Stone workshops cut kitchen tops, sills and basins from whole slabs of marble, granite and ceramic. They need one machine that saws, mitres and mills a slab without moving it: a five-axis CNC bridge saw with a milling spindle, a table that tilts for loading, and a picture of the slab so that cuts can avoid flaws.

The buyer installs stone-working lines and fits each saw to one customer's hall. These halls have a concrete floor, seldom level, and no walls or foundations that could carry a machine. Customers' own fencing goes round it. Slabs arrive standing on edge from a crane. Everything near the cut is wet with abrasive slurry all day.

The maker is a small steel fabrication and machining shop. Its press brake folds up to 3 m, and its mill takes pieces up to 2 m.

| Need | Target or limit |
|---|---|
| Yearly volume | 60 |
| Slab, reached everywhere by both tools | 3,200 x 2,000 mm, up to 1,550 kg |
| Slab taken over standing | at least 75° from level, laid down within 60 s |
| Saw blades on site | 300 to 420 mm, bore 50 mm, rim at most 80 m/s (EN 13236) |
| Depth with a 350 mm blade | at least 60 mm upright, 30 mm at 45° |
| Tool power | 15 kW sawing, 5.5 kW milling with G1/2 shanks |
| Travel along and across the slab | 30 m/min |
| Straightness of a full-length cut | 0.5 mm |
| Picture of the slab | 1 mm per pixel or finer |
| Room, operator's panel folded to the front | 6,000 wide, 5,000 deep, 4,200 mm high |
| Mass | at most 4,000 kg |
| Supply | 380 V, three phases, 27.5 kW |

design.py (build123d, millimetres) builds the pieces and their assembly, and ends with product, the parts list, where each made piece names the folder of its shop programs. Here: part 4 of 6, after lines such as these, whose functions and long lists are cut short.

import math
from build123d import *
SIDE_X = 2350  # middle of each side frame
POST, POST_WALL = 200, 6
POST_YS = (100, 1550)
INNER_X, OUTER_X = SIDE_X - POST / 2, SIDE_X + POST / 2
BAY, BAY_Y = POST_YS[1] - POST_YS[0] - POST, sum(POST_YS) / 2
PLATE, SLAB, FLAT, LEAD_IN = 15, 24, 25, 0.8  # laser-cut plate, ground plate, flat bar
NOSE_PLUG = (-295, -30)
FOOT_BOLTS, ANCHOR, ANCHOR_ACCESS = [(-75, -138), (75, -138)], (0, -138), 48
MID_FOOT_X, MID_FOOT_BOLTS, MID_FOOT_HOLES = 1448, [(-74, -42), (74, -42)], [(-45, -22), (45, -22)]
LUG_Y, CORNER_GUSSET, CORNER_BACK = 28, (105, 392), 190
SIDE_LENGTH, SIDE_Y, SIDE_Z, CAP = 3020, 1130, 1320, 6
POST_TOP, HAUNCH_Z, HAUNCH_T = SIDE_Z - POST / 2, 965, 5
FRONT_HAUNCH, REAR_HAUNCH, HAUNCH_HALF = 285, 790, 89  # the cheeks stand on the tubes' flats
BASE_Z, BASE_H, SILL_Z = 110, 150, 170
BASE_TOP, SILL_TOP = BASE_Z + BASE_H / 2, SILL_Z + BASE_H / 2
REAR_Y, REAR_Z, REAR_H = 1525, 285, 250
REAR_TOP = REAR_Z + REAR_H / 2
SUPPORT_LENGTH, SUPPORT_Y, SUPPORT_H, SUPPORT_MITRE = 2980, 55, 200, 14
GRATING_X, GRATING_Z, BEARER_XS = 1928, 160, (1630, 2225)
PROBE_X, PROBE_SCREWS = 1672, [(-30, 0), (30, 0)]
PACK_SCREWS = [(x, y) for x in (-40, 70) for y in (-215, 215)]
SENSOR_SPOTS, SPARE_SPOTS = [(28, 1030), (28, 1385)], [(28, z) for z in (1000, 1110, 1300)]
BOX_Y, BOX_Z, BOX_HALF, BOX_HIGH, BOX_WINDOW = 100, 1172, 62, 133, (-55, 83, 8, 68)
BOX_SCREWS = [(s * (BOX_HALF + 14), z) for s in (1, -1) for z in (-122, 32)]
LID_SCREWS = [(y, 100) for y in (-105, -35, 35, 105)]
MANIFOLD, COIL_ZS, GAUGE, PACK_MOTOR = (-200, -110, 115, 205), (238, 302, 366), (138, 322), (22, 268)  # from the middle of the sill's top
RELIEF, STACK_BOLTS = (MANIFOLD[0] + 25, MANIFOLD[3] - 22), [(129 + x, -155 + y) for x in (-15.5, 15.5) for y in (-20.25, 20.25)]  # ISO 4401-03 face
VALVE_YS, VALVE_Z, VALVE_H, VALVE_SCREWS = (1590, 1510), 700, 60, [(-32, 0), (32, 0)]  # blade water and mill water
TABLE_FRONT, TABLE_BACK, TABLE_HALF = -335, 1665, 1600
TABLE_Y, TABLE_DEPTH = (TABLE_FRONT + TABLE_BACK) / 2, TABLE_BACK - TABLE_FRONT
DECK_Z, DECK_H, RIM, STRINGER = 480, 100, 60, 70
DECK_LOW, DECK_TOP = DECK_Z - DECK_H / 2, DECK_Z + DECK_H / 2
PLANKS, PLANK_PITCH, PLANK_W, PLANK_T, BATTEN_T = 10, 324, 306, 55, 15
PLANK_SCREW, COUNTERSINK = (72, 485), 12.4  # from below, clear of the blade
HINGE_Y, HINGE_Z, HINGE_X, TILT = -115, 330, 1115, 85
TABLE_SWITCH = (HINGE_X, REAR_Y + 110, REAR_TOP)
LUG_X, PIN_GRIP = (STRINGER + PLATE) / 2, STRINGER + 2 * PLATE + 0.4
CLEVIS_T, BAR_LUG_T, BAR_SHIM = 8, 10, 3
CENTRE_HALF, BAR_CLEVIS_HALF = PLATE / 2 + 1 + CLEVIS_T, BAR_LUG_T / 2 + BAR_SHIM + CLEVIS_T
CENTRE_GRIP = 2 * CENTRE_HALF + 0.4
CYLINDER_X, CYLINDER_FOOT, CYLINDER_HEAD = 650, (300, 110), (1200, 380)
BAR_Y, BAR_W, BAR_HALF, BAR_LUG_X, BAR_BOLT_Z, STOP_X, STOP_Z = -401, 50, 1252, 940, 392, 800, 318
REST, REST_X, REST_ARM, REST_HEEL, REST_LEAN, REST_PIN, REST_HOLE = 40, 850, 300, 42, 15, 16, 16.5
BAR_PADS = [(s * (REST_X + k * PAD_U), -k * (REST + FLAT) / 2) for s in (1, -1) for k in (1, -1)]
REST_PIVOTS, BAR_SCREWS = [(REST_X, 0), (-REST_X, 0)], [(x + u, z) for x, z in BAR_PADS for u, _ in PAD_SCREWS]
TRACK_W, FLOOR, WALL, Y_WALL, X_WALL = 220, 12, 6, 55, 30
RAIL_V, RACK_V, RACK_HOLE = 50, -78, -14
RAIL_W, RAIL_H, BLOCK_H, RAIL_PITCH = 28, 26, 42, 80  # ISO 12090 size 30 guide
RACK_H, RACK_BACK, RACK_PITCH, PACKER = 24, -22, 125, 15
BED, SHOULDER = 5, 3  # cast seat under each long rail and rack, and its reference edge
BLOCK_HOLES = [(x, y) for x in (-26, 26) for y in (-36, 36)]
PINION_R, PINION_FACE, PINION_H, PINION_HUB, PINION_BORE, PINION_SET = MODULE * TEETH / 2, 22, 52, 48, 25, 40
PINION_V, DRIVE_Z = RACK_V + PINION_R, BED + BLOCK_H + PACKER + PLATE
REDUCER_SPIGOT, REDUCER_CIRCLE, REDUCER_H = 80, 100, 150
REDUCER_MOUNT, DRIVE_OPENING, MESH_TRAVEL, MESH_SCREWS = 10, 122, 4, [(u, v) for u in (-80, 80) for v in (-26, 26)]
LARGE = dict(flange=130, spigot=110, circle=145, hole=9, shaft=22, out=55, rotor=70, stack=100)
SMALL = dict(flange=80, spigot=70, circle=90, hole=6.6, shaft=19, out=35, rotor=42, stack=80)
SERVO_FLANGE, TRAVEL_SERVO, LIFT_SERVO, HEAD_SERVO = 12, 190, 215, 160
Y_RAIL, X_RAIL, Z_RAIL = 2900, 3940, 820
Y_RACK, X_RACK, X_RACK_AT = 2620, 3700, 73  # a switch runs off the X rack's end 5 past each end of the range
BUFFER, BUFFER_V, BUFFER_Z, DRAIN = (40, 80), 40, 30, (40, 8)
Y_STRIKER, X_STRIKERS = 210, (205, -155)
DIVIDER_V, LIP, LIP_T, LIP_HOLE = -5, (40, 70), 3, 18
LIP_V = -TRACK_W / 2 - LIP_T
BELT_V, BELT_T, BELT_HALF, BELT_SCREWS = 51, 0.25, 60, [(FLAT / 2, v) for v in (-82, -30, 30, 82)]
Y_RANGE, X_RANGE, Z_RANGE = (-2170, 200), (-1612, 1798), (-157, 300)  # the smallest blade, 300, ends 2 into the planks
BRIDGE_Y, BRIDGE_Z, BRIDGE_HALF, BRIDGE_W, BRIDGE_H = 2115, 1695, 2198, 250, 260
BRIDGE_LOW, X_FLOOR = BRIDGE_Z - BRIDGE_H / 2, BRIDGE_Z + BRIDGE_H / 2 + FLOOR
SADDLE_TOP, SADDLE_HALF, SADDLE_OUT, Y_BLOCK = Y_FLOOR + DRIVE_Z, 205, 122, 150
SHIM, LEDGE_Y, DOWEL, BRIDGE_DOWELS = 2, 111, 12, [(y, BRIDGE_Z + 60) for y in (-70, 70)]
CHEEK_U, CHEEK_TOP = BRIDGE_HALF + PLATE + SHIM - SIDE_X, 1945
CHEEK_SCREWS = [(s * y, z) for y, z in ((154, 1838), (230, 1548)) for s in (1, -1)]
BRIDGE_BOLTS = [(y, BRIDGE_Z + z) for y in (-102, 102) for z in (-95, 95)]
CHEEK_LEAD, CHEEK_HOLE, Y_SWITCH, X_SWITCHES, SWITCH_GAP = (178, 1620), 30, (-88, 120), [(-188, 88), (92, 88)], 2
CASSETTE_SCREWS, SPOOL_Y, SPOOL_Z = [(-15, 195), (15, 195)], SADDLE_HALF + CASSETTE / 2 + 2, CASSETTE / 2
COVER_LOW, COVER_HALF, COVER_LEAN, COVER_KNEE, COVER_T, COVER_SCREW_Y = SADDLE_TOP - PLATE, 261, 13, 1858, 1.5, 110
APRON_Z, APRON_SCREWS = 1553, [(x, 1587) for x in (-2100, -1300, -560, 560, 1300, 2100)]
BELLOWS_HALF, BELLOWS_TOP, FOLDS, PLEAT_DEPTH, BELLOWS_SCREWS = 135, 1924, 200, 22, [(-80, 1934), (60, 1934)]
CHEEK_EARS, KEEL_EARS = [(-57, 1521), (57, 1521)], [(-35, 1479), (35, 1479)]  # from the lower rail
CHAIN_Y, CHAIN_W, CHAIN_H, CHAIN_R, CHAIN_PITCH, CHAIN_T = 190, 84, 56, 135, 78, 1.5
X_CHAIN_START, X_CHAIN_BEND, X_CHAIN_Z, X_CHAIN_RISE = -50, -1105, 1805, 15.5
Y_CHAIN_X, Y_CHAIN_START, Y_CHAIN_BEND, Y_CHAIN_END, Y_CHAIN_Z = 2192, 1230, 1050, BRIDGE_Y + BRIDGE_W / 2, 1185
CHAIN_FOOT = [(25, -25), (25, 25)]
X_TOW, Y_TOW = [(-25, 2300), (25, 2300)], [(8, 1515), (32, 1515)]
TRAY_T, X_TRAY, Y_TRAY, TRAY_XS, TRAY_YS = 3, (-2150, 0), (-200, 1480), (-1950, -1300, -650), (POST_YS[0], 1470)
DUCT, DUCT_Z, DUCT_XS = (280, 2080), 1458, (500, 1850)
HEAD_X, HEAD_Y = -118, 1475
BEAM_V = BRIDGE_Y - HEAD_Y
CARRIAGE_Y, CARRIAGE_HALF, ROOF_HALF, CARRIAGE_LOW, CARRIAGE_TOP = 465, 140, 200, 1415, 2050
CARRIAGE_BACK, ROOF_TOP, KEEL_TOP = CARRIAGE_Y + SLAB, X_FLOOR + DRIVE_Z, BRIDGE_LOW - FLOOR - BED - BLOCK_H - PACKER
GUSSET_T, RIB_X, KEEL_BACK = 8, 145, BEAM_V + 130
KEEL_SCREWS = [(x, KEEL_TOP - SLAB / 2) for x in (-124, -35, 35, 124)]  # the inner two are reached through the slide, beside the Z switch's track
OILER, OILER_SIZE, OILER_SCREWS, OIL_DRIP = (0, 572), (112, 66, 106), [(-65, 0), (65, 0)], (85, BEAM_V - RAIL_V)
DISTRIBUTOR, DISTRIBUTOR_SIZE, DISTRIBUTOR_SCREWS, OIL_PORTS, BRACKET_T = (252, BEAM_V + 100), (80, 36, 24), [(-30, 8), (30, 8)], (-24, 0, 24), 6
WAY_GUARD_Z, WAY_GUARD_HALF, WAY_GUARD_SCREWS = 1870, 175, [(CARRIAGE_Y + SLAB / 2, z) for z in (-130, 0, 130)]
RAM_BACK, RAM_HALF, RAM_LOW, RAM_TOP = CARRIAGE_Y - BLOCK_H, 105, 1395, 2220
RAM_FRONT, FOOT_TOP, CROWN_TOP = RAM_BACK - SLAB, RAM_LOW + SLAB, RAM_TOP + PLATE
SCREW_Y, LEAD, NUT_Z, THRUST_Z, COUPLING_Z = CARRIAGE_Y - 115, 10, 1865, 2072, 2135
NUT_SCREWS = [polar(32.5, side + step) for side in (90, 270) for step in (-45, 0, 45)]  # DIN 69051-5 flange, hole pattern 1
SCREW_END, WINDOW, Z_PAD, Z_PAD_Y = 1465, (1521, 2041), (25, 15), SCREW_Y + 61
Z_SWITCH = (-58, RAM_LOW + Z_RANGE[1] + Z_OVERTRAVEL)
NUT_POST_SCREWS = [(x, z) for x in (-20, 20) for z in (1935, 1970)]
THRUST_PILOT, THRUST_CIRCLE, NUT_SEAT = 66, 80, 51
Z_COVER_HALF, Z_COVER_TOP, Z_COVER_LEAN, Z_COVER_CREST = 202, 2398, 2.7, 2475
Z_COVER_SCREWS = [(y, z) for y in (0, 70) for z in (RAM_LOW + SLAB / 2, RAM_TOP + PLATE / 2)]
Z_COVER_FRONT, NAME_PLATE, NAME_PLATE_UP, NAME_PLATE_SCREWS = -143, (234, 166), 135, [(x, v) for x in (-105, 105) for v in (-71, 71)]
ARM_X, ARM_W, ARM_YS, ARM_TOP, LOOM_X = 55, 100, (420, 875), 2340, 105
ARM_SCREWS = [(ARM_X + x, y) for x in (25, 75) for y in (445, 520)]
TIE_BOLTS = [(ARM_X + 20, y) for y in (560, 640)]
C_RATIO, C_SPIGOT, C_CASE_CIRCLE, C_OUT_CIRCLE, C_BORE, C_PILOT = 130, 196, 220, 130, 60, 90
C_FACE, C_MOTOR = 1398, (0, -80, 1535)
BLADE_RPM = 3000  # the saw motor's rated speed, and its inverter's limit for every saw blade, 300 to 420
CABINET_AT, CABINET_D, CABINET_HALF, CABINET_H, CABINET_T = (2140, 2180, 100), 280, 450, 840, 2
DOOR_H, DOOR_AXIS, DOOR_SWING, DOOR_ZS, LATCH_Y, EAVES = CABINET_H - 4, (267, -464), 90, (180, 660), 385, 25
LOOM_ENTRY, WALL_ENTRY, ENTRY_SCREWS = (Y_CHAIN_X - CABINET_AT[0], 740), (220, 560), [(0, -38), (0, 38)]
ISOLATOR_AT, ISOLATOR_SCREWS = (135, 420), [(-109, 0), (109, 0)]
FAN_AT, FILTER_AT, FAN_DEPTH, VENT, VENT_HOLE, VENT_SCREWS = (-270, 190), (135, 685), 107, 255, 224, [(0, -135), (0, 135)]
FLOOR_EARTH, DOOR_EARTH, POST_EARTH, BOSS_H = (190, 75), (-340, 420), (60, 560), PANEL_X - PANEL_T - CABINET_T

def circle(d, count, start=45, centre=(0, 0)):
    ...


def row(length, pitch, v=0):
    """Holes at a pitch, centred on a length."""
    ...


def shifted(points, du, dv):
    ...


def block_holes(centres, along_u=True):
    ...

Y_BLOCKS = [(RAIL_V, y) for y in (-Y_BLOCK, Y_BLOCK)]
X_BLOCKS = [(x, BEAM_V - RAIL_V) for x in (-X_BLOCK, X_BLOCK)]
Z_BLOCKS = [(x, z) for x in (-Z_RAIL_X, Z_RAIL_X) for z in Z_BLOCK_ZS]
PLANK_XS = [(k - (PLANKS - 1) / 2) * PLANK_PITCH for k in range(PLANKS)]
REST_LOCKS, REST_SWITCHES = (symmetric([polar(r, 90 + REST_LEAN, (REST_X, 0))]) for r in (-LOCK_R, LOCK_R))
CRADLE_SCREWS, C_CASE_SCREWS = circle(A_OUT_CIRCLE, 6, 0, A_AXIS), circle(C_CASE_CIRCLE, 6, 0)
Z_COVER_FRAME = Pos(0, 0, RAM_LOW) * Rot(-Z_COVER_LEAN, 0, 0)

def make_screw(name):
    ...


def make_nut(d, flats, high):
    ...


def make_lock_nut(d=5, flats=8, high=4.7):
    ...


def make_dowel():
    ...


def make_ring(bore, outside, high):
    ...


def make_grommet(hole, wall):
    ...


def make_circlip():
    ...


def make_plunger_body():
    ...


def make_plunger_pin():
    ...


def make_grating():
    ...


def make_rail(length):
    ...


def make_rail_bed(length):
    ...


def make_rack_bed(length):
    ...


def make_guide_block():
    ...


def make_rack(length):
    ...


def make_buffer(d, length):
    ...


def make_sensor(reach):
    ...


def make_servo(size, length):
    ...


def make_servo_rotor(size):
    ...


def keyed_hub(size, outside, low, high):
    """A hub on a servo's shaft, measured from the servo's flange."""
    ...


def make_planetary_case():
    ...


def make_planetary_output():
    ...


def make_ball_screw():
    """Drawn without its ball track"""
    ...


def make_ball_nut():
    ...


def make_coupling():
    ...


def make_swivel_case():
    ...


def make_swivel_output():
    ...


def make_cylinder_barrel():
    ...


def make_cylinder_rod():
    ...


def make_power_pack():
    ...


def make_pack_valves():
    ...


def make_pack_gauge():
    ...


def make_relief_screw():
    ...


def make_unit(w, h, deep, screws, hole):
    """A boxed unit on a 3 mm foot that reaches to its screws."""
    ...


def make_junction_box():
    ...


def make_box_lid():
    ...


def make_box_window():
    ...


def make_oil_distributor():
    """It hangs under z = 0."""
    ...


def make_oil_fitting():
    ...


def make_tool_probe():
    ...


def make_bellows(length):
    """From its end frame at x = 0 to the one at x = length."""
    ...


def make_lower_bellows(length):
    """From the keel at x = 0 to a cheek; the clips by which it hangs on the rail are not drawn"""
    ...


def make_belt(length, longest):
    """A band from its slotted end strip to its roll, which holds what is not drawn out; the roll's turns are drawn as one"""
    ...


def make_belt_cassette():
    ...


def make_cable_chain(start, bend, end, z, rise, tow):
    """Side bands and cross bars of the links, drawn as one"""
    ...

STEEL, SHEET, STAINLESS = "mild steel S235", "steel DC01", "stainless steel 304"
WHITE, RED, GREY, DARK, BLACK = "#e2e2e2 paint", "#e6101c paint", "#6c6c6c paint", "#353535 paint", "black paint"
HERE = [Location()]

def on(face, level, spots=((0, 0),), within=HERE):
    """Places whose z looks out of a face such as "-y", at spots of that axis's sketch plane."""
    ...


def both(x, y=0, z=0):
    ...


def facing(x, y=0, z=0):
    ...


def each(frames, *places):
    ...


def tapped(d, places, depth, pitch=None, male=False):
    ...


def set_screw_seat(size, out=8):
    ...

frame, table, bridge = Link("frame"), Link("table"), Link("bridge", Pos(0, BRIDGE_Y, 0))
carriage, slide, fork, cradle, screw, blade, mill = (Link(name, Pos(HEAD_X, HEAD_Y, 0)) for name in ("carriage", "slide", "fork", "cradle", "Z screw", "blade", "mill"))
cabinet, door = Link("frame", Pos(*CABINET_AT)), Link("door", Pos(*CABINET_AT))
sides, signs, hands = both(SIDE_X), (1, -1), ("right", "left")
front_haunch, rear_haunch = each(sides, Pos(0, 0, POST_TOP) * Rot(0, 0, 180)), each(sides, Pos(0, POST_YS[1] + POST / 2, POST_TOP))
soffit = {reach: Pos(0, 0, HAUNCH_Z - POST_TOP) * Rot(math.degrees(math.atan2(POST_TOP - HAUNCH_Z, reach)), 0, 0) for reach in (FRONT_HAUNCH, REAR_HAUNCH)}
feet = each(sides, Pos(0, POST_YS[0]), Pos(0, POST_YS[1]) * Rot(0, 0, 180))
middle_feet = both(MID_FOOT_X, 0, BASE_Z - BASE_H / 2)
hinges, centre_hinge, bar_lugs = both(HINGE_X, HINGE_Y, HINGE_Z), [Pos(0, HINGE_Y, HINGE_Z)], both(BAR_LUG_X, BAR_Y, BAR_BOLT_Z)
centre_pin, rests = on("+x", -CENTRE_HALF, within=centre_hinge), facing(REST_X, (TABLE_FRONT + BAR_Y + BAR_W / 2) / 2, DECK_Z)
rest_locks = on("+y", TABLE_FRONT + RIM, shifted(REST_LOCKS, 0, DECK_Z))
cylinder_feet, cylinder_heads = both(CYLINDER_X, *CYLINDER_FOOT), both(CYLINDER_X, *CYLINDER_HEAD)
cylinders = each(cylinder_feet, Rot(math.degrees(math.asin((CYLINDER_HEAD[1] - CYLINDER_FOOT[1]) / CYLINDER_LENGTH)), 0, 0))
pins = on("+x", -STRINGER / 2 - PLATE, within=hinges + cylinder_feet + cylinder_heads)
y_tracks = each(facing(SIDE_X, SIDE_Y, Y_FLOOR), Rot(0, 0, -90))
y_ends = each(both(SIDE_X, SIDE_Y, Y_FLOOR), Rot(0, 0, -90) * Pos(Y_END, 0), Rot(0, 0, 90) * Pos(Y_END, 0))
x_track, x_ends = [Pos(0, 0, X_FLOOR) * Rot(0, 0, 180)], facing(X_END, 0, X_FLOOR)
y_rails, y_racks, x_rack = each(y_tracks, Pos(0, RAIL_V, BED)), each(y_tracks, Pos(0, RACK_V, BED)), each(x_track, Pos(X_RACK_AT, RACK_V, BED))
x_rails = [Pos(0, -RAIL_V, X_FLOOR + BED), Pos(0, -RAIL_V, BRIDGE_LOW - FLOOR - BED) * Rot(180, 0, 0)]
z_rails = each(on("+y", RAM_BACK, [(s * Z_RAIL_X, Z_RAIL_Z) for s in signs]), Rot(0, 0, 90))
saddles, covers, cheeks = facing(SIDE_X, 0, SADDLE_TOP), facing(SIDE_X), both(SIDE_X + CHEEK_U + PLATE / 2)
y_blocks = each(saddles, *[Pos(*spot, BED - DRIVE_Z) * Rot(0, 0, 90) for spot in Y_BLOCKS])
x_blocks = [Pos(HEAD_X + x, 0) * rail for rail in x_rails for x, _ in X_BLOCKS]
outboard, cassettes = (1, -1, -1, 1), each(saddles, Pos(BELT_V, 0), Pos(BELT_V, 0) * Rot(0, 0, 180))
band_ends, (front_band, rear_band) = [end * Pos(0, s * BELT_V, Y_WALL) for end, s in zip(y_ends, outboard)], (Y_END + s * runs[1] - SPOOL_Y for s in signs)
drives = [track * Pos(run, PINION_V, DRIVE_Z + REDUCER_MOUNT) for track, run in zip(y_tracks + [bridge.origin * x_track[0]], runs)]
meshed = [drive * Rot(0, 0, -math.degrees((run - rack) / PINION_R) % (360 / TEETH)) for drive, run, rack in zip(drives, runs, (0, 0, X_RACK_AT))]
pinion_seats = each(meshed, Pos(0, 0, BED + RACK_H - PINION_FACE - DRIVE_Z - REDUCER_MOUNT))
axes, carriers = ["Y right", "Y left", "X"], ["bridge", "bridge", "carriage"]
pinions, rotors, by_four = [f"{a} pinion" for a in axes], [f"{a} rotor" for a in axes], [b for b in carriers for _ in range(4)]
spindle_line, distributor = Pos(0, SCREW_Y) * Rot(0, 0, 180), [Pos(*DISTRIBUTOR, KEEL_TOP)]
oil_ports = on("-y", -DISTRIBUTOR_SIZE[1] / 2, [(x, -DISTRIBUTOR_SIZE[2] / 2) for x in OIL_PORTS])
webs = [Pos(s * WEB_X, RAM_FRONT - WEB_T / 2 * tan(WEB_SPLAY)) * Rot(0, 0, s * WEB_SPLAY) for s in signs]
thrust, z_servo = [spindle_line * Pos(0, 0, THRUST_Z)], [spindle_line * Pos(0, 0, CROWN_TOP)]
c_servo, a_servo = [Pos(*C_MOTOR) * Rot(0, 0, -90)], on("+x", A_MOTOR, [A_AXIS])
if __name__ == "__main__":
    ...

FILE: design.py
    entries = on("-y", -CABINET_HALF, [LOOM_ENTRY]) + each(on("-y", -CABINET_HALF, [WALL_ENTRY]), Rot(0, 0, 90))
    vents, isolator = on("+y", CABINET_HALF, [FILTER_AT]) + on("+x", CABINET_D + CABINET_T, [FAN_AT]), on("+y", CABINET_HALF, [ISOLATOR_AT])
    wall_screws = on("+z", 0, VENT_SCREWS, vents) + on("+z", 0, ISOLATOR_SCREWS, isolator) + on("+z", 0, ENTRY_SCREWS, entries)
    wall_bodies, earth_bodies = ["frame"] * 2 + ["door"] * 2 + ["frame"] * 6, ["frame", "door", "frame"]
    door_hinges, latches, latch_bodies = [Pos(*DOOR_AXIS, z) for z in DOOR_ZS], on("+x", CABINET_D + CABINET_T, [(LATCH_Y, z) for z in DOOR_ZS]), ["lower latch", "upper latch"]
    earth_bosses = on("+z", CABINET_T, [FLOOR_EARTH]) + on("-x", CABINET_D, [DOOR_EARTH])
    earths = each([cabinet.origin], *each(earth_bosses, Pos(0, 0, BOSS_H))) + on("+y", POST_YS[1] + POST / 2, shifted([POST_EARTH], SIDE_X, 0))
    probe, pack = [Pos(PROBE_X, REAR_Y, REAR_TOP)], [Pos(SIDE_X, BAY_Y, SILL_TOP)]
    cheek_x = SIDE_X + CHEEK_U
    way_guards, name_plate = [Pos(0, 0, WAY_GUARD_Z) * Rot(0, a, 0) for a in (0, 180)], on("-y", Z_COVER_FRONT - 2, [(0, NAME_PLATE_UP)], [Z_COVER_FRAME])

    def between_cheeks(spots, inset=0):
        return on("-x", cheek_x - inset, spots) + on("+x", inset - cheek_x, spots)

    def beside_carriage(spots):
        return on("+x", HEAD_X + ROOF_HALF + 1.5, spots) + on("-x", HEAD_X - ROOF_HALF - 1.5, spots)

    GUIDE, PLANET = "linear guide HGW30 profile rail with blocks, size 30", "planetary reducer size 120, 20:1, sealed"
    SERVO = "AC servo motor 1.5 kW 4.8 N m 3000 rpm 380 V, 130 flange, multi-turn absolute encoder"
    Z_SERVO = "AC servo motor 1.5 kW 9.6 N m 1500 rpm 380 V, 130 flange, brake 15 N m, multi-turn absolute encoder"
    C_SERVO = "AC servo motor 1 kW 3.2 N m 3000 rpm 380 V, 80 flange, multi-turn absolute encoder"
    A_SERVO = "AC servo motor 1 kW 3.2 N m 3000 rpm 380 V, 80 flange, brake 4 N m, multi-turn absolute encoder"
    C_UNIT, A_UNIT = "hollow cycloidal reducer size 50C, 130:1, with main bearings and lip seal", "cycloidal reducer size 40E, 121:1, with main bearings and lip seal"
    BALL_SCREW, THRUST, SUPPORT = "ball screw 3210, 32 x 10, with flanged nut", "angular contact ball bearing 7205 B 2RS", "ball bearing 6008 2RS"
    SAW_MOTOR, SPINDLE = f"water-cooled saw spindle motor 15 kW 48 N m {BLADE_RPM} rpm 380 V, constant power to twice that speed, with thermistors", "water-cooled milling spindle motor 5.5 kW 2.9 N m 380 V 24000 rpm, ER32 with G1/2 tool adapter and centre water, with thermistors"
    RAM, ROLL = "double-acting hydraulic cylinder 80/45 x 640, 100 bar, with load-holding valve on both sides", "roll-up way cover 120 wide, 0.25 coated fabric, 2450 draw, in a sprung cassette 48"
    CHAIN, PROXIMITY, PANEL_THREAD = "nylon cable chain 50 x 80, R135", "inductive proximity switch M12, flush, range 4 mm, 24 V", tapped(22, HERE, 14, 1, True)
    RESIN, END_BUFFER, STUD = "steel-filled epoxy resin for machine beds, poured", "polyurethane buffer 40 x 80, 92 Shore A, 150 J, M8 stud", tapped(8, HERE, 10, male=True)
    PLUNGER, LATCH = "spring index plunger M16 x 1.5 with long pin 10, stroke 12, stainless", "quarter-turn cabinet latch M22 with square key insert, IP65"
    PACK, TERMINAL_BOX = "hydraulic power pack 2.2 kW 380 V, 100 bar, 10 l/min, with relief valve, gauge and 24 V 22 W valves", "terminal box 125 x 270 x 110, IP65, with window and gland box"
    terminal_box = on("+x", OUTER_X, [(BOX_Y, BOX_Z)])

    assembly = Compound(children=[
        *frame.made("Foot plate", feet, WHITE),  # Foot plate
        *frame.made("Middle foot", middle_feet, WHITE),  # Middle foot
        *frame.made("Foot boss", each(middle_feet, Pos(0, 70)), WHITE),  # Foot boss
        *frame.made("Post", [Pos(-SIDE_X, y) for y in POST_YS], WHITE),  # Post
        *frame.made("Front right post", [Pos(SIDE_X, POST_YS[0])], WHITE),  # Front right post
        *frame.made("Rear right post", [Pos(SIDE_X, POST_YS[1])], WHITE),  # Rear right post
        *frame.made("Right side beam", [Pos(SIDE_X, SIDE_Y, SIDE_Z)], WHITE),  # Right side beam
        *frame.made("Left side beam", [Pos(-SIDE_X, SIDE_Y, SIDE_Z)], WHITE),  # Left side beam
        *frame.screws("Nose plug", "ISO4017 M16x20", on("-x", INNER_X, shifted([NOSE_PLUG], 0, SIDE_Z)) + on("+x", -INNER_X, shifted([NOSE_PLUG], 0, SIDE_Z))),  # Nose plug
        *frame.made("Beam cap", each(sides, *[Pos(0, SIDE_Y + s * (SIDE_LENGTH - CAP) / 2, SIDE_Z) * Rot(0, 0, 90 - 90 * s) for s in signs]), WHITE),  # Beam cap
        *frame.made("Front haunch", each(front_haunch, *both(HAUNCH_HALF + HAUNCH_T / 2)), WHITE),  # Front haunch
        *frame.made("Rear haunch", each(rear_haunch, *both(HAUNCH_HALF + HAUNCH_T / 2)), WHITE),  # Rear haunch
        *frame.made("Front soffit", each(front_haunch, soffit[FRONT_HAUNCH]), WHITE),  # Front soffit
        *frame.made("Rear soffit", each(rear_haunch, soffit[REAR_HAUNCH]), WHITE),  # Rear soffit
        *frame.made("Left sill", [Pos(-SIDE_X, BAY_Y, SILL_Z)], WHITE),  # Left sill
        *frame.made("Right sill", [Pos(SIDE_X, BAY_Y, SILL_Z)], WHITE),  # Right sill
        *frame.made("Side panel", facing(SIDE_X, BAY_Y), WHITE, SHEET),  # Side panel
        *frame.made("Base beam", [Pos(0, POST_YS[0], BASE_Z)], WHITE),  # Base beam
        *frame.made("Rear beam", [Pos(0, REAR_Y, REAR_Z)], WHITE),  # Rear beam
        *frame.made("Front lifting lug", facing(INNER_X, LUG_Y, BASE_TOP), WHITE),  # Front lifting lug
        *frame.made("Corner gusset", facing(INNER_X, (LUG_Y + PLATE / 2 + CORNER_BACK) / 2, BASE_TOP), WHITE),  # Corner gusset
        *frame.made("Gusset cheek", facing(INNER_X, CORNER_BACK - HAUNCH_T / 2, BASE_TOP), WHITE),  # Gusset cheek
        *frame.made("Rear lifting lug", facing(INNER_X, REAR_Y - 40, REAR_TOP), WHITE),  # Rear lifting lug
        *frame.made("Table support", [Pos(0, SUPPORT_Y, BASE_TOP + SUPPORT_H / 2)], GREY),  # Table support
        *frame.made("Support cap", each(facing(SUPPORT_LENGTH / 2, SUPPORT_Y, BASE_TOP + SUPPORT_H / 2), Rot(0, -SUPPORT_MITRE, 0)), GREY),  # Support cap
        *frame.made("Table pad", both(HINGE_X, REAR_Y, REAR_TOP), WHITE),  # Table pad
        *frame.made("Grating bearer", [p for x in BEARER_XS for p in both(x, 0, GRATING_Z - 20)], WHITE),  # Grating bearer
        *frame.made("Hinge lug", each(hinges, *both(LUG_X)), DARK),  # Hinge lug
        *frame.made("Centre lug", centre_hinge, DARK),  # Centre lug
        *frame.made("Cylinder foot lug", each(cylinder_feet, *both(LUG_X)), WHITE),  # Cylinder foot lug
        *frame.made("Sensor strip", [Pos(-INNER_X, POST_YS[1] + 150)], WHITE),  # Sensor strip
        *frame.made("Y trough floor", y_tracks, WHITE),  # Y trough floor
        *frame.made("Y trough wall", each(y_tracks, *[Pos(0, s * (TRACK_W - WALL) / 2) for s in signs]), WHITE),  # Y trough wall
        *frame.made("Y trough divider", each(y_tracks, Pos(0, DIVIDER_V)), WHITE),  # Y trough divider
        *frame.made("Y trough end", y_ends, WHITE),  # Y trough end
        *frame.made("Tray bracket", [Pos(INNER_X, y, Y_CHAIN_Z - CHAIN_H / 2 - TRAY_T) * Rot(0, 0, 90) for y in TRAY_YS]
                    + each([bridge.origin * Pos(0, BRIDGE_W / 2)], *[Pos(x, 0, X_CHAIN_Z - CHAIN_H / 2 - TRAY_T) for x in TRAY_XS], *[Pos(x, 0, DUCT_Z + 50) * Rot(0, 180, 0) for x in DUCT_XS]),
                    WHITE, bodies=["frame"] * 2 + ["bridge"] * 5),  # Tray bracket
        *frame.made("Y tray", [Pos(Y_CHAIN_X, 0, Y_CHAIN_Z - CHAIN_H / 2) * Rot(0, 0, 90)], WHITE),  # Y tray
        *frame.screws("Levelling bolt", "ISO4017 M20x40", on("+z", 40, FOOT_BOLTS, feet)),  # Levelling bolt
        *frame.bought("Levelling lock nut", make_nut(20, 30, 10), on("+z", PLATE, FOOT_BOLTS, feet), "ISO4035 M20", finish="zinc steel"),  # Levelling lock nut
        *frame.screws("Jack bolt", "ISO4017 M12x70", on("+z", 70 - PLATE, MID_FOOT_BOLTS, middle_feet)),  # Jack bolt
        *frame.bought("Jack lock nut", make_nut(12, 18, 10.8), on("+z", 0, MID_FOOT_BOLTS, middle_feet), "ISO4032 M12", finish="zinc steel"),  # Jack lock nut
        *frame.bought("Grating", make_grating(), both(GRATING_X, BAY_Y, GRATING_Z), "moulded glass-fibre grating 30 x 52 mesh, cut to size", 11000, "#a50f1c plastic", "GRP"),  # Grating

        *bridge.bought("Folding bellows right", make_bellows(cheek_x - HEAD_X - ROOF_HALF), [Pos(HEAD_X + ROOF_HALF, 0)], "pleated way bellows 270 x 85, 200 folds, coated fabric, right", 2500, "black cloth", "fabric", flexible=True),  # Folding bellows right
        *bridge.bought("Folding bellows left", make_bellows(cheek_x + HEAD_X - ROOF_HALF), [Pos(-cheek_x, 0)], "pleated way bellows 270 x 85, 200 folds, coated fabric, left", 2500, "black cloth", "fabric", flexible=True),  # Folding bellows left
        *bridge.bought("Folding bellows lower right", make_lower_bellows(cheek_x - HEAD_X - ROOF_HALF), [Pos(HEAD_X + ROOF_HALF, -RAIL_V)], "pleated rail bellows 92 x 62, 240 folds, coated fabric, right", 1100, "black cloth", "fabric", flexible=True),  # Folding bellows lower right
        *bridge.bought("Folding bellows lower left", make_lower_bellows(cheek_x + HEAD_X - ROOF_HALF), [Pos(HEAD_X - ROOF_HALF, -RAIL_V) * Rot(0, 0, 180)], "pleated rail bellows 92 x 62, 240 folds, coated fabric, left", 1100, "black cloth", "fabric", flexible=True),  # Folding bellows lower left
        *frame.bought("Roll-up way cover front", make_belt(front_band, front_band + Y_RANGE[1]), band_ends[::2], ROLL, 130, "#3f6650 cloth", "fabric", flexible=True),  # Roll-up way cover front
        *frame.bought("Roll-up way cover rear", make_belt(rear_band, rear_band - Y_RANGE[0]), band_ends[1::2], ROLL, 130, "#3f6650 cloth", "fabric", flexible=True),  # Roll-up way cover rear
        *bridge.bought("Rolling cable chain X", make_cable_chain(X_CHAIN_START, X_CHAIN_BEND, HEAD_X + ARM_X, X_CHAIN_Z, X_CHAIN_RISE, X_TOW), [Pos(0, CHAIN_Y)], CHAIN + ", 32 links", 5000, "#2c2c2c plastic", "PA6", flexible=True),  # Rolling cable chain X
        *frame.bought("Rolling cable chain Y", make_cable_chain(Y_CHAIN_START, Y_CHAIN_BEND, Y_CHAIN_END, Y_CHAIN_Z, 0, Y_TOW), [Pos(Y_CHAIN_X, 0) * Rot(0, 0, 90)], CHAIN + ", 23 links", 3500, "#2c2c2c plastic", "PA6", flexible=True),  # Rolling cable chain Y

        *frame.bought("Y rail bed", make_rail_bed(Y_RAIL), y_rails, RESIN, 1400, "grey plastic", "epoxy resin"),  # Y rail bed
        *frame.bought("Y rack bed", make_rack_bed(Y_RACK), y_racks, RESIN, 800, "grey plastic", "epoxy resin"),  # Y rack bed
        *frame.bought("Y rail", make_rail(Y_RAIL), y_rails, GUIDE, 13000),  # Y rail
        *frame.screws("Y rail screw", "ISO4762 M8x30", on("+z", RAIL_H - 12, row(Y_RAIL, RAIL_PITCH), y_rails)),  # Y rail screw
        *frame.bought("Y rack", make_rack(Y_RACK), y_racks, f"hardened rack module 2, 24 x 24 x {Y_RACK}", 10750),  # Y rack
        *frame.screws("Y rack screw", "ISO4762 M6x30", on("+z", RACK_H - 7, row(Y_RACK, RACK_PITCH, RACK_HOLE), y_racks)),  # Y rack screw
        *frame.bought("Y buffer", make_buffer(*BUFFER), [on("-x", 0, [(-s * BUFFER_V, BUFFER_Z)], [end])[0] for end, s in zip(y_ends, outboard)], END_BUFFER, 150, "black rubber", "polyurethane rubber", threads=STUD),  # Y buffer
        *frame.screws("Drain plug", "ISO4762 M8x12", [on("+x", FLAT, [(s * DRAIN[0], DRAIN[1])], [end])[0] for end, s in zip(y_ends + each([bridge.origin], *x_ends), (*outboard, 1, 1))], ["frame"] * 4 + ["bridge"] * 2),  # Drain plug
        *frame.made("Rack lip", each(y_tracks, Pos(0, LIP_V, Y_WALL + LIP_T) * Rot(-90, 0, 0)), WHITE),  # Rack lip
        *frame.bought("Clamp spacer", make_ring(6.4, 16, LIP_T), [end * Pos(FLAT / 2, s * BELT_SCREWS[1][1], Y_WALL) for end, s in zip(y_ends, outboard)], "spacer washer 6.4 x 16 x 3", 4, "zinc steel"),  # Clamp spacer
        *frame.made("Belt clamp", each(y_ends, Pos(0, 0, Y_WALL + LIP_T)), GREY),  # Belt clamp
        *frame.screws("Belt screw", "ISO4762 M6x16", on("+z", Y_WALL + LIP_T + 4, BELT_SCREWS, y_ends)),  # Belt screw
        *frame.bought("Light sensor", make_sensor(20), on("-y", POST_YS[1] + 146, shifted(SENSOR_SPOTS, -INNER_X, 0)), "photo-electric sensor M12, 24 V", 30, "black plastic", "brass", threads=tapped(12, HERE, 20, 1, True)),  # Light sensor
        *frame.made("Switch tab", [Pos(*TABLE_SWITCH)], WHITE),  # Switch tab
        *frame.bought("Table down switch", make_sensor(DECK_LOW - TABLE_SWITCH[2] - SWITCH_GAP), on("-z", TABLE_SWITCH[2], [TABLE_SWITCH[:2]]), PROXIMITY, 40, "chrome", "brass", threads=tapped(12, HERE, 15, 1, True)),  # Table down switch
        *frame.made("Probe guard", probe, RED, SHEET),  # Probe guard
        *frame.bought("Tool probe", make_tool_probe(), each(probe, Pos(0, 0, 2)), "tool setting probe, 24 V, IP67", 900, "stainless steel", "stainless steel"),  # Tool probe
        *frame.screws("Probe screw", "ISO4762 M6x12", on("+z", 5, PROBE_SCREWS, probe)),  # Probe screw
        *frame.bought("Power pack", make_power_pack(), pack, PACK, 43000, "#2b2b2b paint", threads=tapped(5, on("+z", MANIFOLD[3], STACK_BOLTS), 14) + tapped(20, on("+x", 186, [RELIEF]), 20, 1.5)),  # Power pack
        *frame.bought("Pack valves", make_pack_valves(), pack, PACK, 4700, "#404040 paint", threads=tapped(10, on("-y", MANIFOLD[0] + 12, [GAUGE]), 9, 1)),  # Pack valves
        *frame.bought("Stack bolt", make_screw("ISO4762 M5x200"), on("+z", COIL_ZS[-1] + 29, STACK_BOLTS, pack), "valve stack tie bolt M5 x 200, 12.9", 32, "blackened steel", threads=tapped(5, [Pos(0, 0, -178)], 22, male=True)),  # Stack bolt
        *frame.bought("Pack gauge", make_pack_gauge(), on("-y", MANIFOLD[0] + 12, [GAUGE], pack), PACK, 200, "white paint", threads=tapped(10, HERE, 8, 1, True)),  # Pack gauge
        *frame.bought("Pack relief", make_relief_screw(), on("+x", 186, [(MANIFOLD[0] + 25, MANIFOLD[3] - 22)], pack), PACK, 100, "zinc steel", threads=tapped(20, HERE, 16, 1.5, True)),  # Pack relief
        *frame.screws("Pack screw", "ISO4762 M8x16", on("+z", 5, PACK_SCREWS, pack)),  # Pack screw
        *frame.bought("Junction box", make_junction_box(), terminal_box, TERMINAL_BOX, 1400, GREY, threads=tapped(5, on("+x", BOX_HALF - 3, LID_SCREWS) + on("-x", 3 - BOX_HALF, LID_SCREWS), 11)),  # Junction box
        *frame.bought("Box lid", make_box_lid(), terminal_box, TERMINAL_BOX, 370, DARK),  # Box lid
        *frame.screws("Box lid screw", "ISO7380 M5x12", on("+x", BOX_HALF + 2, LID_SCREWS, terminal_box) + on("-x", -BOX_HALF - 2, LID_SCREWS, terminal_box)),  # Box lid screw
        *frame.bought("Box window", make_box_window(), terminal_box, TERMINAL_BOX, 30, "black plastic", "PC"),  # Box window
        *frame.screws("Junction screw", "ISO4762 M6x12", on("+x", OUTER_X + 3, shifted(BOX_SCREWS, BOX_Y, BOX_Z))),  # Junction screw
        *frame.bought("Water valve", make_unit(46, VALVE_H, 80, VALVE_SCREWS, 6.6), on("-x", INNER_X, [(y, VALVE_Z) for y in VALVE_YS]), "solenoid water valve G1/2, 24 V 8 W, with flow switch", 700, "brass", "brass"),  # Water valve
        *frame.screws("Valve screw", "ISO4762 M6x12", on("-x", INNER_X - 3, [spot for y in VALVE_YS for spot in shifted(VALVE_SCREWS, y, VALVE_Z)])),  # Valve screw

        *table.made("Table side", both(TABLE_HALF - RIM / 2, TABLE_Y, DECK_Z), WHITE),  # Table side
        *table.made("Table cap", each(both(TABLE_HALF - RIM / 2, TABLE_Y, DECK_Z), *[Rot(0, 0, a) * Pos(0, TABLE_DEPTH / 2 - 1.5) for a in (0, 180)]), WHITE),  # Table cap
        *table.made("Table cross", [Pos(0, TABLE_BACK - RIM / 2, DECK_Z)], WHITE),  # Table cross
        *table.made("Front cross", [Pos(0, TABLE_FRONT + RIM / 2, DECK_Z)], WHITE),  # Front cross
        *table.made("Table stringer", [Pos(x, TABLE_Y, DECK_Z) for x in (HINGE_X, -HINGE_X, 0, CYLINDER_X, -CYLINDER_X)], WHITE),  # Table stringer
        *table.made("Edge batten", [Pos(0, TABLE_Y + s * (TABLE_DEPTH - RIM) / 2, DECK_TOP) for s in (1, 0, -1)], WHITE),  # Edge batten
        *table.made("Batten", [Pos(0, TABLE_Y, DECK_TOP) * Rot(0, 0, a) * Pos(0, PLANK_SCREW[1]) for a in (0, 180)], WHITE),  # Batten
        *table.made("Table lug", each(hinges, *both(18)), DARK),  # Table lug
        *table.made("Centre cheek", each(centre_hinge, *both(CENTRE_HALF - CLEVIS_T / 2)), DARK),  # Centre cheek
        *table.made("Hinge boss", on("+x", 0, within=hinges), DARK),  # Hinge boss
        *table.made("Hinge bush", on("+x", 0, within=hinges), "bronze", "phosphor bronze"),  # Hinge bush
        *table.made("Cylinder head lug", each(cylinder_heads, *both(LUG_X)), WHITE),  # Cylinder head lug
        *table.made("Stop bar bracket", each(bar_lugs, *both(BAR_CLEVIS_HALF - CLEVIS_T / 2)), DARK),  # Stop bar bracket
        *table.made("Plank", [Pos(x, TABLE_Y, DECK_TOP + BATTEN_T) for x in PLANK_XS], "oak", "oak"),  # Plank
        *table.screws("Plank screw", "WOOD 6x50", on("-z", DECK_TOP, [(x + s * PLANK_SCREW[0], TABLE_Y + s * PLANK_SCREW[1]) for x in PLANK_XS for s in signs])),  # Plank screw
        *table.made("Stop bar", [Pos(0, BAR_Y, DECK_Z)], WHITE),  # Stop bar
        *table.made("Stop bar cap", facing(BAR_HALF, BAR_Y, DECK_Z), WHITE),  # Stop bar cap
        *table.made("Middle strip", [Pos(0, BAR_Y, DECK_TOP)], WHITE),  # Middle strip
        *table.made("End strip", facing(0, BAR_Y, DECK_TOP), WHITE),  # End strip
        *table.made("Stop bar pad", [Pos(x, TABLE_FRONT, DECK_Z + z) for x, z in BAR_PADS], WHITE),  # Stop bar pad
        *table.screws("Stop bar screw", "ISO4762 M12x20", on("+y", TABLE_FRONT + 5, shifted(BAR_SCREWS, 0, DECK_Z))),  # Stop bar screw
        *table.made("Rest pin", both(REST_X, 0, DECK_Z), "stainless steel", "stainless steel 303"),  # Rest pin
        *table.made("Slab rest", rests, WHITE, bodies=["right slab rest", "left slab rest"]),  # Slab rest
        *table.bought("Rest plunger body", make_plunger_body(), rest_locks, PLUNGER, 35, "stainless steel", "stainless steel", threads=tapped(16, HERE, 26, 1.5, True)),  # Rest plunger body
        *table.bought("Rest plunger pin", make_plunger_pin(), rest_locks, PLUNGER, 70, "stainless steel", "stainless steel", [f"{side} rest plunger" for side in hands]),  # Rest plunger pin
        *table.bought("Rest up switch", make_sensor(RIM - 1), on("+y", TABLE_FRONT + RIM, shifted(REST_SWITCHES, 0, DECK_Z)), PROXIMITY, 40, "chrome", "brass", threads=tapped(12, HERE, 50, 1, True)),  # Rest up switch
        *table.made("Stop bar lug", bar_lugs, WHITE),  # Stop bar lug
        *table.made("Stop nut", both(STOP_X, BAR_Y, DECK_LOW), WHITE),  # Stop nut
        *table.screws("Stop bar bolt", "ISO4017 M12x50", on("-x", -BAR_CLEVIS_HALF, within=bar_lugs)),  # Stop bar bolt
        *table.bought("Stop bar washer", make_ring(13, 24, BAR_SHIM), on("+x", BAR_LUG_T / 2, within=bar_lugs) + on("-x", -BAR_LUG_T / 2, within=bar_lugs), "shim washer 13 x 24, picked from 1 to 5 thick", 7, "zinc steel"),  # Stop bar washer
        *table.bought("Stop bar nut", make_lock_nut(12, 18, 10.8), on("+x", BAR_CLEVIS_HALF, within=bar_lugs), "ISO7040 M12", finish="zinc steel"),  # Stop bar nut
        *table.screws("Slab stop", "ISO4017 M16x200", on("-z", STOP_Z, [(s * STOP_X, BAR_Y) for s in signs]), ["right slab stop", "left slab stop"]),  # Slab stop
        *frame.bought("Cylinder barrel", make_cylinder_barrel(), cylinders, RAM, 19000, BLACK, bodies=["right barrel", "left barrel"]),  # Cylinder barrel
        *frame.bought("Cylinder rod", make_cylinder_rod(), cylinders, RAM, 13000, "chrome", bodies=["right rod", "left rod"]),  # Cylinder rod
        *frame.made("Hinge pin", pins, "zinc steel", "alloy steel 42CrMo4", ["frame"] * 4 + ["table"] * 2),  # Hinge pin

        *frame.bought("Pin circlip", make_circlip(), each(pins, Pos(0, 0, PIN_GRIP + 0.05)) + each(centre_pin, Pos(0, 0, CENTRE_GRIP + 0.05)),
                      "circlip DIN 471 30 x 1.5", 4, "stainless steel", "stainless spring steel", ["frame"] * 4 + ["table"] * 3, flexible=True),  # Pin circlip
        *table.made("Centre pin", centre_pin, "zinc steel", "alloy steel 42CrMo4"),  # Centre pin

        *bridge.bought("Y block", make_guide_block(), y_blocks, GUIDE, 1090, threads=tapped(10, on("+z", BLOCK_H, BLOCK_HOLES), 16)),  # Y block
        *bridge.made("Packer", each(y_blocks + x_blocks, Pos(0, 0, BLOCK_H)), "blackened steel", bodies=["bridge"] * 4 + ["carriage"] * 4),  # Packer
        *bridge.made("Buffer striker", each(saddles, *[Pos(-BUFFER_V, s * Y_STRIKER, -DRIVE_Z) * Rot(0, 0, 90 * s) for s in signs])
                     + [Pos(HEAD_X + x, BUFFER_V, X_FLOOR) * Rot(0, 0, a) for x, a in zip(X_STRIKERS, (0, 180))], DARK, bodies=["bridge"] * 4 + ["carriage"] * 2),  # Buffer striker
        *bridge.made("Saddle plate", saddles, WHITE),  # Saddle plate
        *bridge.made("Saddle cheek", cheeks, WHITE),  # Saddle cheek
        *bridge.screws("Cheek screw", "ISO7380 M5x10", between_cheeks(CHEEK_SCREWS)),  # Cheek screw
        *bridge.made("Bridge ledge", each(facing(cheek_x, 0, BRIDGE_LOW), *[Pos(0, s * LEDGE_Y) for s in signs]), WHITE),  # Bridge ledge
        *bridge.bought("Cheek grommet", make_grommet(CHEEK_HOLE, PLATE), between_cheeks([CHEEK_LEAD]), "push-in cable grommet for a 30 hole", 6, "black rubber", "rubber EPDM"),  # Cheek grommet
        *bridge.made("Saddle gusset", each(saddles, *[Pos(CHEEK_U + PLATE, s * Y_BLOCK) for s in signs]), WHITE),  # Saddle gusset
        *bridge.screws("Saddle screw", "ISO4762 M10x45", on("+z", 0, block_holes(Y_BLOCKS, False), saddles)),  # Saddle screw
        *bridge.made("Bridge beam", [Pos(0, 0, BRIDGE_Z)], WHITE),  # Bridge beam
        *bridge.made("Bridge flange", facing(BRIDGE_HALF, 0, BRIDGE_Z), WHITE),  # Bridge flange
        *bridge.made("Bridge shim", facing(BRIDGE_HALF + PLATE, 0, BRIDGE_Z), "stainless steel", STAINLESS),  # Bridge shim
        *bridge.bought("Bridge dowel", make_dowel(), on("+x", CHEEK_U + PLATE - 30, BRIDGE_DOWELS, covers), "ISO2338 12x30"),  # Bridge dowel
        *bridge.screws("Bridge bolt", "ISO4762 M16x35", on("+x", CHEEK_U + PLATE, BRIDGE_BOLTS, covers)),  # Bridge bolt
        *bridge.made("X trough floor", x_track, WHITE),  # X trough floor
        *bridge.made("X trough wall", each(x_track, *[Pos(0, s * (TRACK_W - WALL) / 2) for s in signs]), WHITE),  # X trough wall
        *bridge.made("X trough end", x_ends, WHITE),  # X trough end
        *bridge.made("Lower rail seat", [Pos(0, -RAIL_V, BRIDGE_LOW)], WHITE),  # Lower rail seat
        *bridge.made("X tray", [Pos(0, CHAIN_Y, X_CHAIN_Z - CHAIN_H / 2)], WHITE),  # X tray
        *bridge.made("Cable duct", [Pos(0, CHAIN_Y, DUCT_Z)], "#4a4a4a paint"),  # Cable duct
        *bridge.made("Tow plate", [Pos(Y_CHAIN_X, Y_CHAIN_END - BRIDGE_Y) * Rot(0, 0, 90)], WHITE),  # Tow plate
        *bridge.made("Apron", [Pos(0, -BRIDGE_W / 2 - 10, APRON_Z)], RED),  # Apron
        *bridge.screws("Apron screw", "ISO7380 M6x12", on("-y", -BRIDGE_W / 2 - 2, APRON_SCREWS)),  # Apron screw
        *bridge.bought("X rail bed", make_rail_bed(X_RAIL), x_rails, RESIN, 1900, "grey plastic", "epoxy resin"),  # X rail bed
        *bridge.bought("X rack bed", make_rack_bed(X_RACK), x_rack, RESIN, 1100, "grey plastic", "epoxy resin"),  # X rack bed
        *bridge.bought("X rail", make_rail(X_RAIL), x_rails, GUIDE, 17500),  # X rail
        *bridge.screws("X rail screw", "ISO4762 M8x30", on("+z", RAIL_H - 12, row(X_RAIL, RAIL_PITCH), x_rails)),  # X rail screw
        *bridge.bought("X rack", make_rack(X_RACK), x_rack, f"hardened rack module 2, 24 x 24 x {X_RACK}", 15050),  # X rack
        *bridge.screws("X rack screw", "ISO4762 M6x30", on("+z", RACK_H - 7, row(X_RACK, RACK_PITCH, RACK_HOLE), x_rack)),  # X rack screw
        *bridge.bought("X buffer", make_buffer(*BUFFER), [on("-x", 0, [(s * BUFFER_V, BUFFER_Z)], [end])[0] for end, s in zip(x_ends, signs)], END_BUFFER, 150, "black rubber", "polyurethane rubber", threads=STUD),  # X buffer
        *bridge.screws("Bellows screw", "ISO7380 M5x10", between_cheeks(BELLOWS_SCREWS, 1.5) + beside_carriage(BELLOWS_SCREWS), ["bridge"] * 4 + ["carriage"] * 4),  # Bellows screw
        *bridge.screws("Lower bellows screw", "ISO7380 M5x10", between_cheeks(shifted(CHEEK_EARS, -RAIL_V, 0), 1.5) + beside_carriage(shifted(KEEL_EARS, -RAIL_V, 0)), ["bridge"] * 4 + ["carriage"] * 4),  # Lower bellows screw
        *bridge.bought("Way cover cassette", make_belt_cassette(), cassettes, ROLL, 700, DARK),  # Way cover cassette
        *bridge.screws("Cassette screw", "ISO4762 M6x12", on("+z", 3, CASSETTE_SCREWS, cassettes)),  # Cassette screw
        *bridge.made("End cover", covers, RED, SHEET),  # End cover
        *bridge.made("End cover face", each(covers, *[Pos(0, s * COVER_HALF, COVER_LOW) * Rot(s * COVER_LEAN, 0, 0) * Pos(0, s * COVER_T / 2) for s in signs]), RED, SHEET),  # End cover face
        *bridge.screws("End cover screw", "ISO7380 M5x10", on("+z", CHEEK_TOP + COVER_T, [(0, s * COVER_SCREW_Y) for s in signs], cheeks)
                       + on("+x", SADDLE_OUT + COVER_T, [(s * COVER_SCREW_Y, -PLATE / 2) for s in signs], saddles)),  # End cover screw
        *frame.screws("Chain screw", "ISO7380 M5x12", on("+z", Y_CHAIN_Z - CHAIN_H / 2 + CHAIN_T, [(Y_CHAIN_X + v, Y_CHAIN_START + u) for u, v in CHAIN_FOOT])
                      + on("-y", Y_CHAIN_END - CHAIN_T, [(Y_CHAIN_X - v, z) for v, z in Y_TOW]) + on("+z", X_CHAIN_Z - CHAIN_H / 2 + CHAIN_T, shifted(CHAIN_FOOT, X_CHAIN_START, BRIDGE_Y + CHAIN_Y))
                      + on("-x", HEAD_X + ARM_X - CHAIN_T, shifted(X_TOW, BRIDGE_Y + CHAIN_Y, 0)), ["frame"] * 2 + ["bridge"] * 4 + ["slide"] * 2),  # Chain screw
        *frame.bought("Chain nut", make_lock_nut(), on("-z", Y_CHAIN_Z - CHAIN_H / 2 - TRAY_T, [(Y_CHAIN_X + v, Y_CHAIN_START + u) for u, v in CHAIN_FOOT])
                      + on("-z", X_CHAIN_Z - CHAIN_H / 2 - TRAY_T, shifted(CHAIN_FOOT, X_CHAIN_START, BRIDGE_Y + CHAIN_Y)) + on("+x", HEAD_X + ARM_X + 3, shifted(X_TOW, BRIDGE_Y + CHAIN_Y, 0)),
                      "ISO7040 M5", finish="zinc steel", bodies=["frame"] * 2 + ["bridge"] * 2 + ["slide"] * 2),  # Chain nut

        *frame.bought("Planetary case", make_planetary_case(), drives, PLANET, 5200, "aluminium", bodies=carriers,
                      threads=tapped(10, on("-z", 0, circle(REDUCER_CIRCLE, 4)), 18) + tapped(8, on("+z", REDUCER_H, circle(LARGE["circle"], 4)), 18)),  # Planetary case
        *frame.bought("Planetary output", make_planetary_output(), meshed, PLANET, 2000, bodies=pinions),  # Planetary output
        *frame.bought("Planetary sun", keyed_hub(LARGE, 46, 70.5 - REDUCER_H, -12), each(drives, Pos(0, 0, REDUCER_H)), PLANET, 600, bodies=rotors, threads=tapped(5, set_screw_seat(LARGE, 12), 12)),  # Planetary sun
        *frame.made("Reducer mount", drives, "blackened steel", bodies=carriers),  # Reducer mount
        *frame.screws("Reducer screw", "ISO4762 M10x25", on("-z", -REDUCER_MOUNT, circle(REDUCER_CIRCLE, 4), drives), by_four),  # Reducer screw
        *frame.bought("Mesh washer", make_ring(10.5, 20, 2), on("+z", 0, MESH_SCREWS, drives), "ISO7089 M10", finish="zinc steel", bodies=by_four),  # Mesh washer
        *frame.screws("Mesh screw", "ISO4762 M10x25", on("+z", 2, MESH_SCREWS, drives), by_four),  # Mesh screw
        *frame.made("Pinion", pinion_seats, "blackened steel", "case-hardening steel 16MnCr5", pinions),  # Pinion
        *frame.screws("Pinion set screw", "ISO4026 M6x8", on("+x", 23.5, [(0, PINION_SET)], pinion_seats), pinions),  # Pinion set screw
        *frame.bought("Travel servo stator", make_servo(LARGE, TRAVEL_SERVO), each(drives, Pos(0, 0, REDUCER_H)), SERVO, 5500, BLACK, bodies=carriers),  # Travel servo stator
        *frame.bought("Travel servo rotor", make_servo_rotor(LARGE), each(drives, Pos(0, 0, REDUCER_H)), SERVO, 2500, bodies=rotors),  # Travel servo rotor
        *frame.screws("Travel servo screw", "ISO4762 M8x25", on("+z", REDUCER_H + SERVO_FLANGE, circle(LARGE["circle"], 4), drives), by_four),  # Travel servo screw
        *bridge.bought("Overtravel switch", make_sensor(DRIVE_Z - BED - RACK_H - SWITCH_GAP), on("+z", ROOF_TOP, shifted(X_SWITCHES, HEAD_X, 0)),
                       PROXIMITY, 40, "chrome", "brass", ["carriage"] * 2, threads=tapped(12, HERE, 45, 1, True)),  # Overtravel switch
        *bridge.bought("Y switch", make_sensor(DRIVE_Z - Y_WALL - LIP_T - SWITCH_GAP), on("+z", 0, [Y_SWITCH], saddles), PROXIMITY, 30, "chrome", "brass", threads=tapped(12, HERE, 17, 1, True)),  # Y switch

        *bridge.bought("X block", make_guide_block(), x_blocks, GUIDE, 1090, bodies=["carriage"] * 4, threads=tapped(10, on("+z", BLOCK_H, BLOCK_HOLES), 16)),  # X block
        *carriage.made("Carriage plate", HERE, RED),  # Carriage plate
        *carriage.made("Carriage roof", [Pos(0, 0, ROOF_TOP)], DARK),  # Carriage roof
        *carriage.made("Carriage gusset", both(CARRIAGE_HALF, 0, ROOF_TOP), DARK),  # Carriage gusset
        *carriage.made("Bellows bar", both(ROOF_HALF - 5, BEAM_V), DARK),  # Bellows bar
        *carriage.made("Roof skirt", [Pos(0, CARRIAGE_BACK, ROOF_TOP - PLATE)], DARK),  # Roof skirt
        *carriage.made("Carriage keel", [Pos(0, 0, KEEL_TOP)], DARK),  # Carriage keel
        *carriage.made("Keel rib", both(RIB_X, 0, KEEL_TOP - SLAB), DARK),  # Keel rib
        *carriage.made("Keel bracket", distributor, DARK),  # Keel bracket
        *carriage.bought("Oil distributor", make_oil_distributor(), distributor, "metering oil distributor, one inlet and two outlets M8 x 1", 190, BLACK, "aluminium",
                         threads=tapped(5, on("+z", 0, DISTRIBUTOR_SCREWS), 12) + tapped(8, oil_ports, 10, 1)),  # Oil distributor
        *carriage.bought("Oil fitting", make_oil_fitting(), each(distributor, *oil_ports), "compression fitting M8 x 1 for 4 mm oil line", 9, "chrome", "brass", threads=tapped(8, HERE, 7, 1, True)),  # Oil fitting
        *carriage.screws("Distributor screw", "ISO7380 M5x16", on("+z", BRACKET_T, DISTRIBUTOR_SCREWS, distributor)),  # Distributor screw
        *carriage.screws("Roof screw", "ISO10642 M10x45", on("+z", ROOF_TOP - 0.1, block_holes(X_BLOCKS))),  # Roof screw
        *carriage.screws("Keel block screw", "ISO4762 M10x55", on("-z", KEEL_TOP - SLAB, block_holes(X_BLOCKS))),  # Keel block screw
        *carriage.screws("Keel screw", "ISO4762 M10x40", on("-y", CARRIAGE_Y, KEEL_SCREWS)),  # Keel screw
        *carriage.made("Z way guard", way_guards, RED, SHEET),  # Z way guard
        *carriage.screws("Way guard screw", "ISO7380 M5x10", on("+x", CARRIAGE_HALF + 2, WAY_GUARD_SCREWS, way_guards)),  # Way guard screw
        *carriage.bought("Z switch", make_sensor(CARRIAGE_BACK - RAM_BACK - SWITCH_GAP), on("+y", CARRIAGE_BACK, [Z_SWITCH]), PROXIMITY, 40, "chrome", "brass", threads=tapped(12, HERE, 50, 1, True)),  # Z switch
        *carriage.bought("Z block", make_guide_block(), each(on("+y", RAM_BACK, Z_BLOCKS), Rot(0, 0, 90)), GUIDE, 1090, threads=tapped(10, on("+z", BLOCK_H, BLOCK_HOLES), 16)),  # Z block
        *carriage.screws("Z block screw", "ISO4762 M10x40", on("+y", CARRIAGE_BACK, block_holes(Z_BLOCKS, False))),  # Z block screw
        *carriage.made("Nut post", HERE, RED),  # Nut post
        *carriage.made("Nut shelf", [Pos(0, SCREW_Y, NUT_Z)], RED),  # Nut shelf
        *carriage.bought("Z buffer", make_buffer(*Z_PAD), on("+z", NUT_Z, [(0, Z_PAD_Y)]) + on("-z", NUT_Z - SLAB, [(0, Z_PAD_Y)]), "polyurethane buffer 25 x 15, 92 Shore A, M8 stud", 20, "black rubber", "polyurethane rubber", threads=STUD),  # Z buffer
        *carriage.screws("Nut post screw", "ISO4762 M10x40", on("+y", CARRIAGE_BACK, NUT_POST_SCREWS)),  # Nut post screw
        *carriage.bought("Ball nut", make_ball_nut(), [Pos(0, SCREW_Y, NUT_Z)], BALL_SCREW, 900),  # Ball nut
        *carriage.screws("Ball nut screw", "ISO4762 M8x25", on("+z", NUT_Z + 12, shifted(NUT_SCREWS, 0, SCREW_Y))),  # Ball nut screw
        *carriage.bought("Lubricator", make_unit(*OILER_SIZE, OILER_SCREWS, 6.6), [Pos(*OILER, ROOF_TOP)], "spring-fed oil lubricator 0.5 l with seven metered outlets", 1200, "#3a3a3a plastic", "plastic"),  # Lubricator
        *carriage.screws("Lubricator screw", "ISO4762 M6x12", on("+z", ROOF_TOP + 3, shifted(OILER_SCREWS, *OILER))),  # Lubricator screw

        *slide.made("Slide plate", HERE, RED),  # Slide plate
        *slide.made("Slide foot", HERE, RED),  # Slide foot
        *slide.made("Slide web", webs, RED),  # Slide web
        *slide.made("Thrust shelf", [Pos(0, SCREW_Y, THRUST_Z + 12)], RED),  # Thrust shelf
        *slide.made("Slide crown", HERE, RED),  # Slide crown
        *slide.bought("Z rail", make_rail(Z_RAIL), z_rails, GUIDE, 3700),  # Z rail
        *slide.screws("Z rail screw", "ISO4762 M8x25", on("+z", RAIL_H - 12, row(Z_RAIL, RAIL_PITCH), z_rails)),  # Z rail screw
        *slide.made("Thrust housing", thrust, "blackened steel", "steel C45"),  # Thrust housing
        *slide.made("Thrust cap", thrust, "blackened steel", "steel C45"),  # Thrust cap
        *slide.screws("Thrust screw", "ISO4762 M6x30", on("-z", -6, circle(THRUST_CIRCLE, 4), thrust)),  # Thrust screw
        *slide.bought("Thrust bearing outer ring", make_ring(38.6, 52, 15), each(thrust, Location(), Pos(0, 0, 15)), THRUST, 80),  # Thrust bearing outer ring
        *screw.bought("Thrust bearing inner ring", make_ring(25, 38.5, 15), each(thrust, Location(), Pos(0, 0, 15)), THRUST, 50),  # Thrust bearing inner ring
        *screw.bought("Ball screw", make_ball_screw(), [spindle_line], BALL_SCREW, 3600, threads=tapped(25, on("+z", THRUST_Z + 48), 19, 1.5, True)),  # Ball screw
        *screw.bought("Locknut", make_ring(25, 38, 12), each(thrust, Pos(0, 0, 30)), "precision locknut M25 x 1.5", 60, threads=tapped(25, on("+z", 12), 12, 1.5)),  # Locknut
        *screw.bought("Coupling", make_coupling(), z_servo, "jaw coupling 55, bores 19 and 22, keyed, 60 N m", 400, "aluminium", "aluminium",
                      threads=tapped(5, set_screw_seat(LARGE, 16.5), 16.5) + tapped(5, on("+y", 27.5, [(0, COUPLING_Z - CROWN_TOP + 15)]), 18)),  # Coupling
        *slide.bought("Z servo stator", make_servo(LARGE, LIFT_SERVO), z_servo, Z_SERVO, 8500, BLACK),  # Z servo stator
        *screw.bought("Z servo rotor", make_servo_rotor(LARGE), z_servo, Z_SERVO, 3000),  # Z servo rotor
        *slide.screws("Z servo screw", "ISO4762 M8x25", on("+z", SERVO_FLANGE, circle(LARGE["circle"], 4), z_servo)),  # Z servo screw
        *slide.made("Cable arm", HERE, RED, SHEET),  # Cable arm
        *slide.made("Cable shelf", HERE, GREY, SHEET),  # Cable shelf
        *slide.screws("Cable arm screw", "ISO4762 M8x16", on("+z", CROWN_TOP + 3, ARM_SCREWS)),  # Cable arm screw
        *slide.screws("Tie bolt", "ISO4762 M6x25", on("+z", CROWN_TOP + 3, TIE_BOLTS)),  # Tie bolt
        *slide.bought("Tie nut", make_lock_nut(6, 10, 5.2), on("-z", CROWN_TOP, TIE_BOLTS), "ISO7040 M6", finish="zinc steel"),  # Tie nut
        *slide.made("Z cover", HERE, RED, SHEET),  # Z cover
        *slide.made("Name plate", name_plate, RED, SHEET),  # Name plate
        *slide.screws("Name plate screw", "ISO7380 M4x10", on("+z", 1.5, NAME_PLATE_SCREWS, name_plate)),  # Name plate screw
        *slide.bought("Name plate nut", make_nut(4, 7, 3.2), on("-z", -2, NAME_PLATE_SCREWS, name_plate), "ISO4032 M4", finish="zinc steel"),  # Name plate nut
        *slide.screws("Z cover screw", "ISO7380 M5x10", on("+x", Z_COVER_HALF + 2, Z_COVER_SCREWS) + on("-x", -Z_COVER_HALF - 2, Z_COVER_SCREWS)),  # Z cover screw
        *slide.bought("C reducer case", make_swivel_case(), HERE, C_UNIT, 9000, BLACK, threads=tapped(6, on("+z", 0, circle(SMALL["circle"], 4), c_servo), 14)),  # C reducer case
        *slide.screws("C case screw", "ISO4762 M10x40", on("+z", FOOT_TOP + 20, C_CASE_SCREWS)),  # C case screw
        *fork.bought("C reducer output", make_swivel_output(), HERE, C_UNIT, 8000, threads=tapped(10, on("-z", C_FACE, circle(C_OUT_CIRCLE, 6, 30)), 22)),  # C reducer output
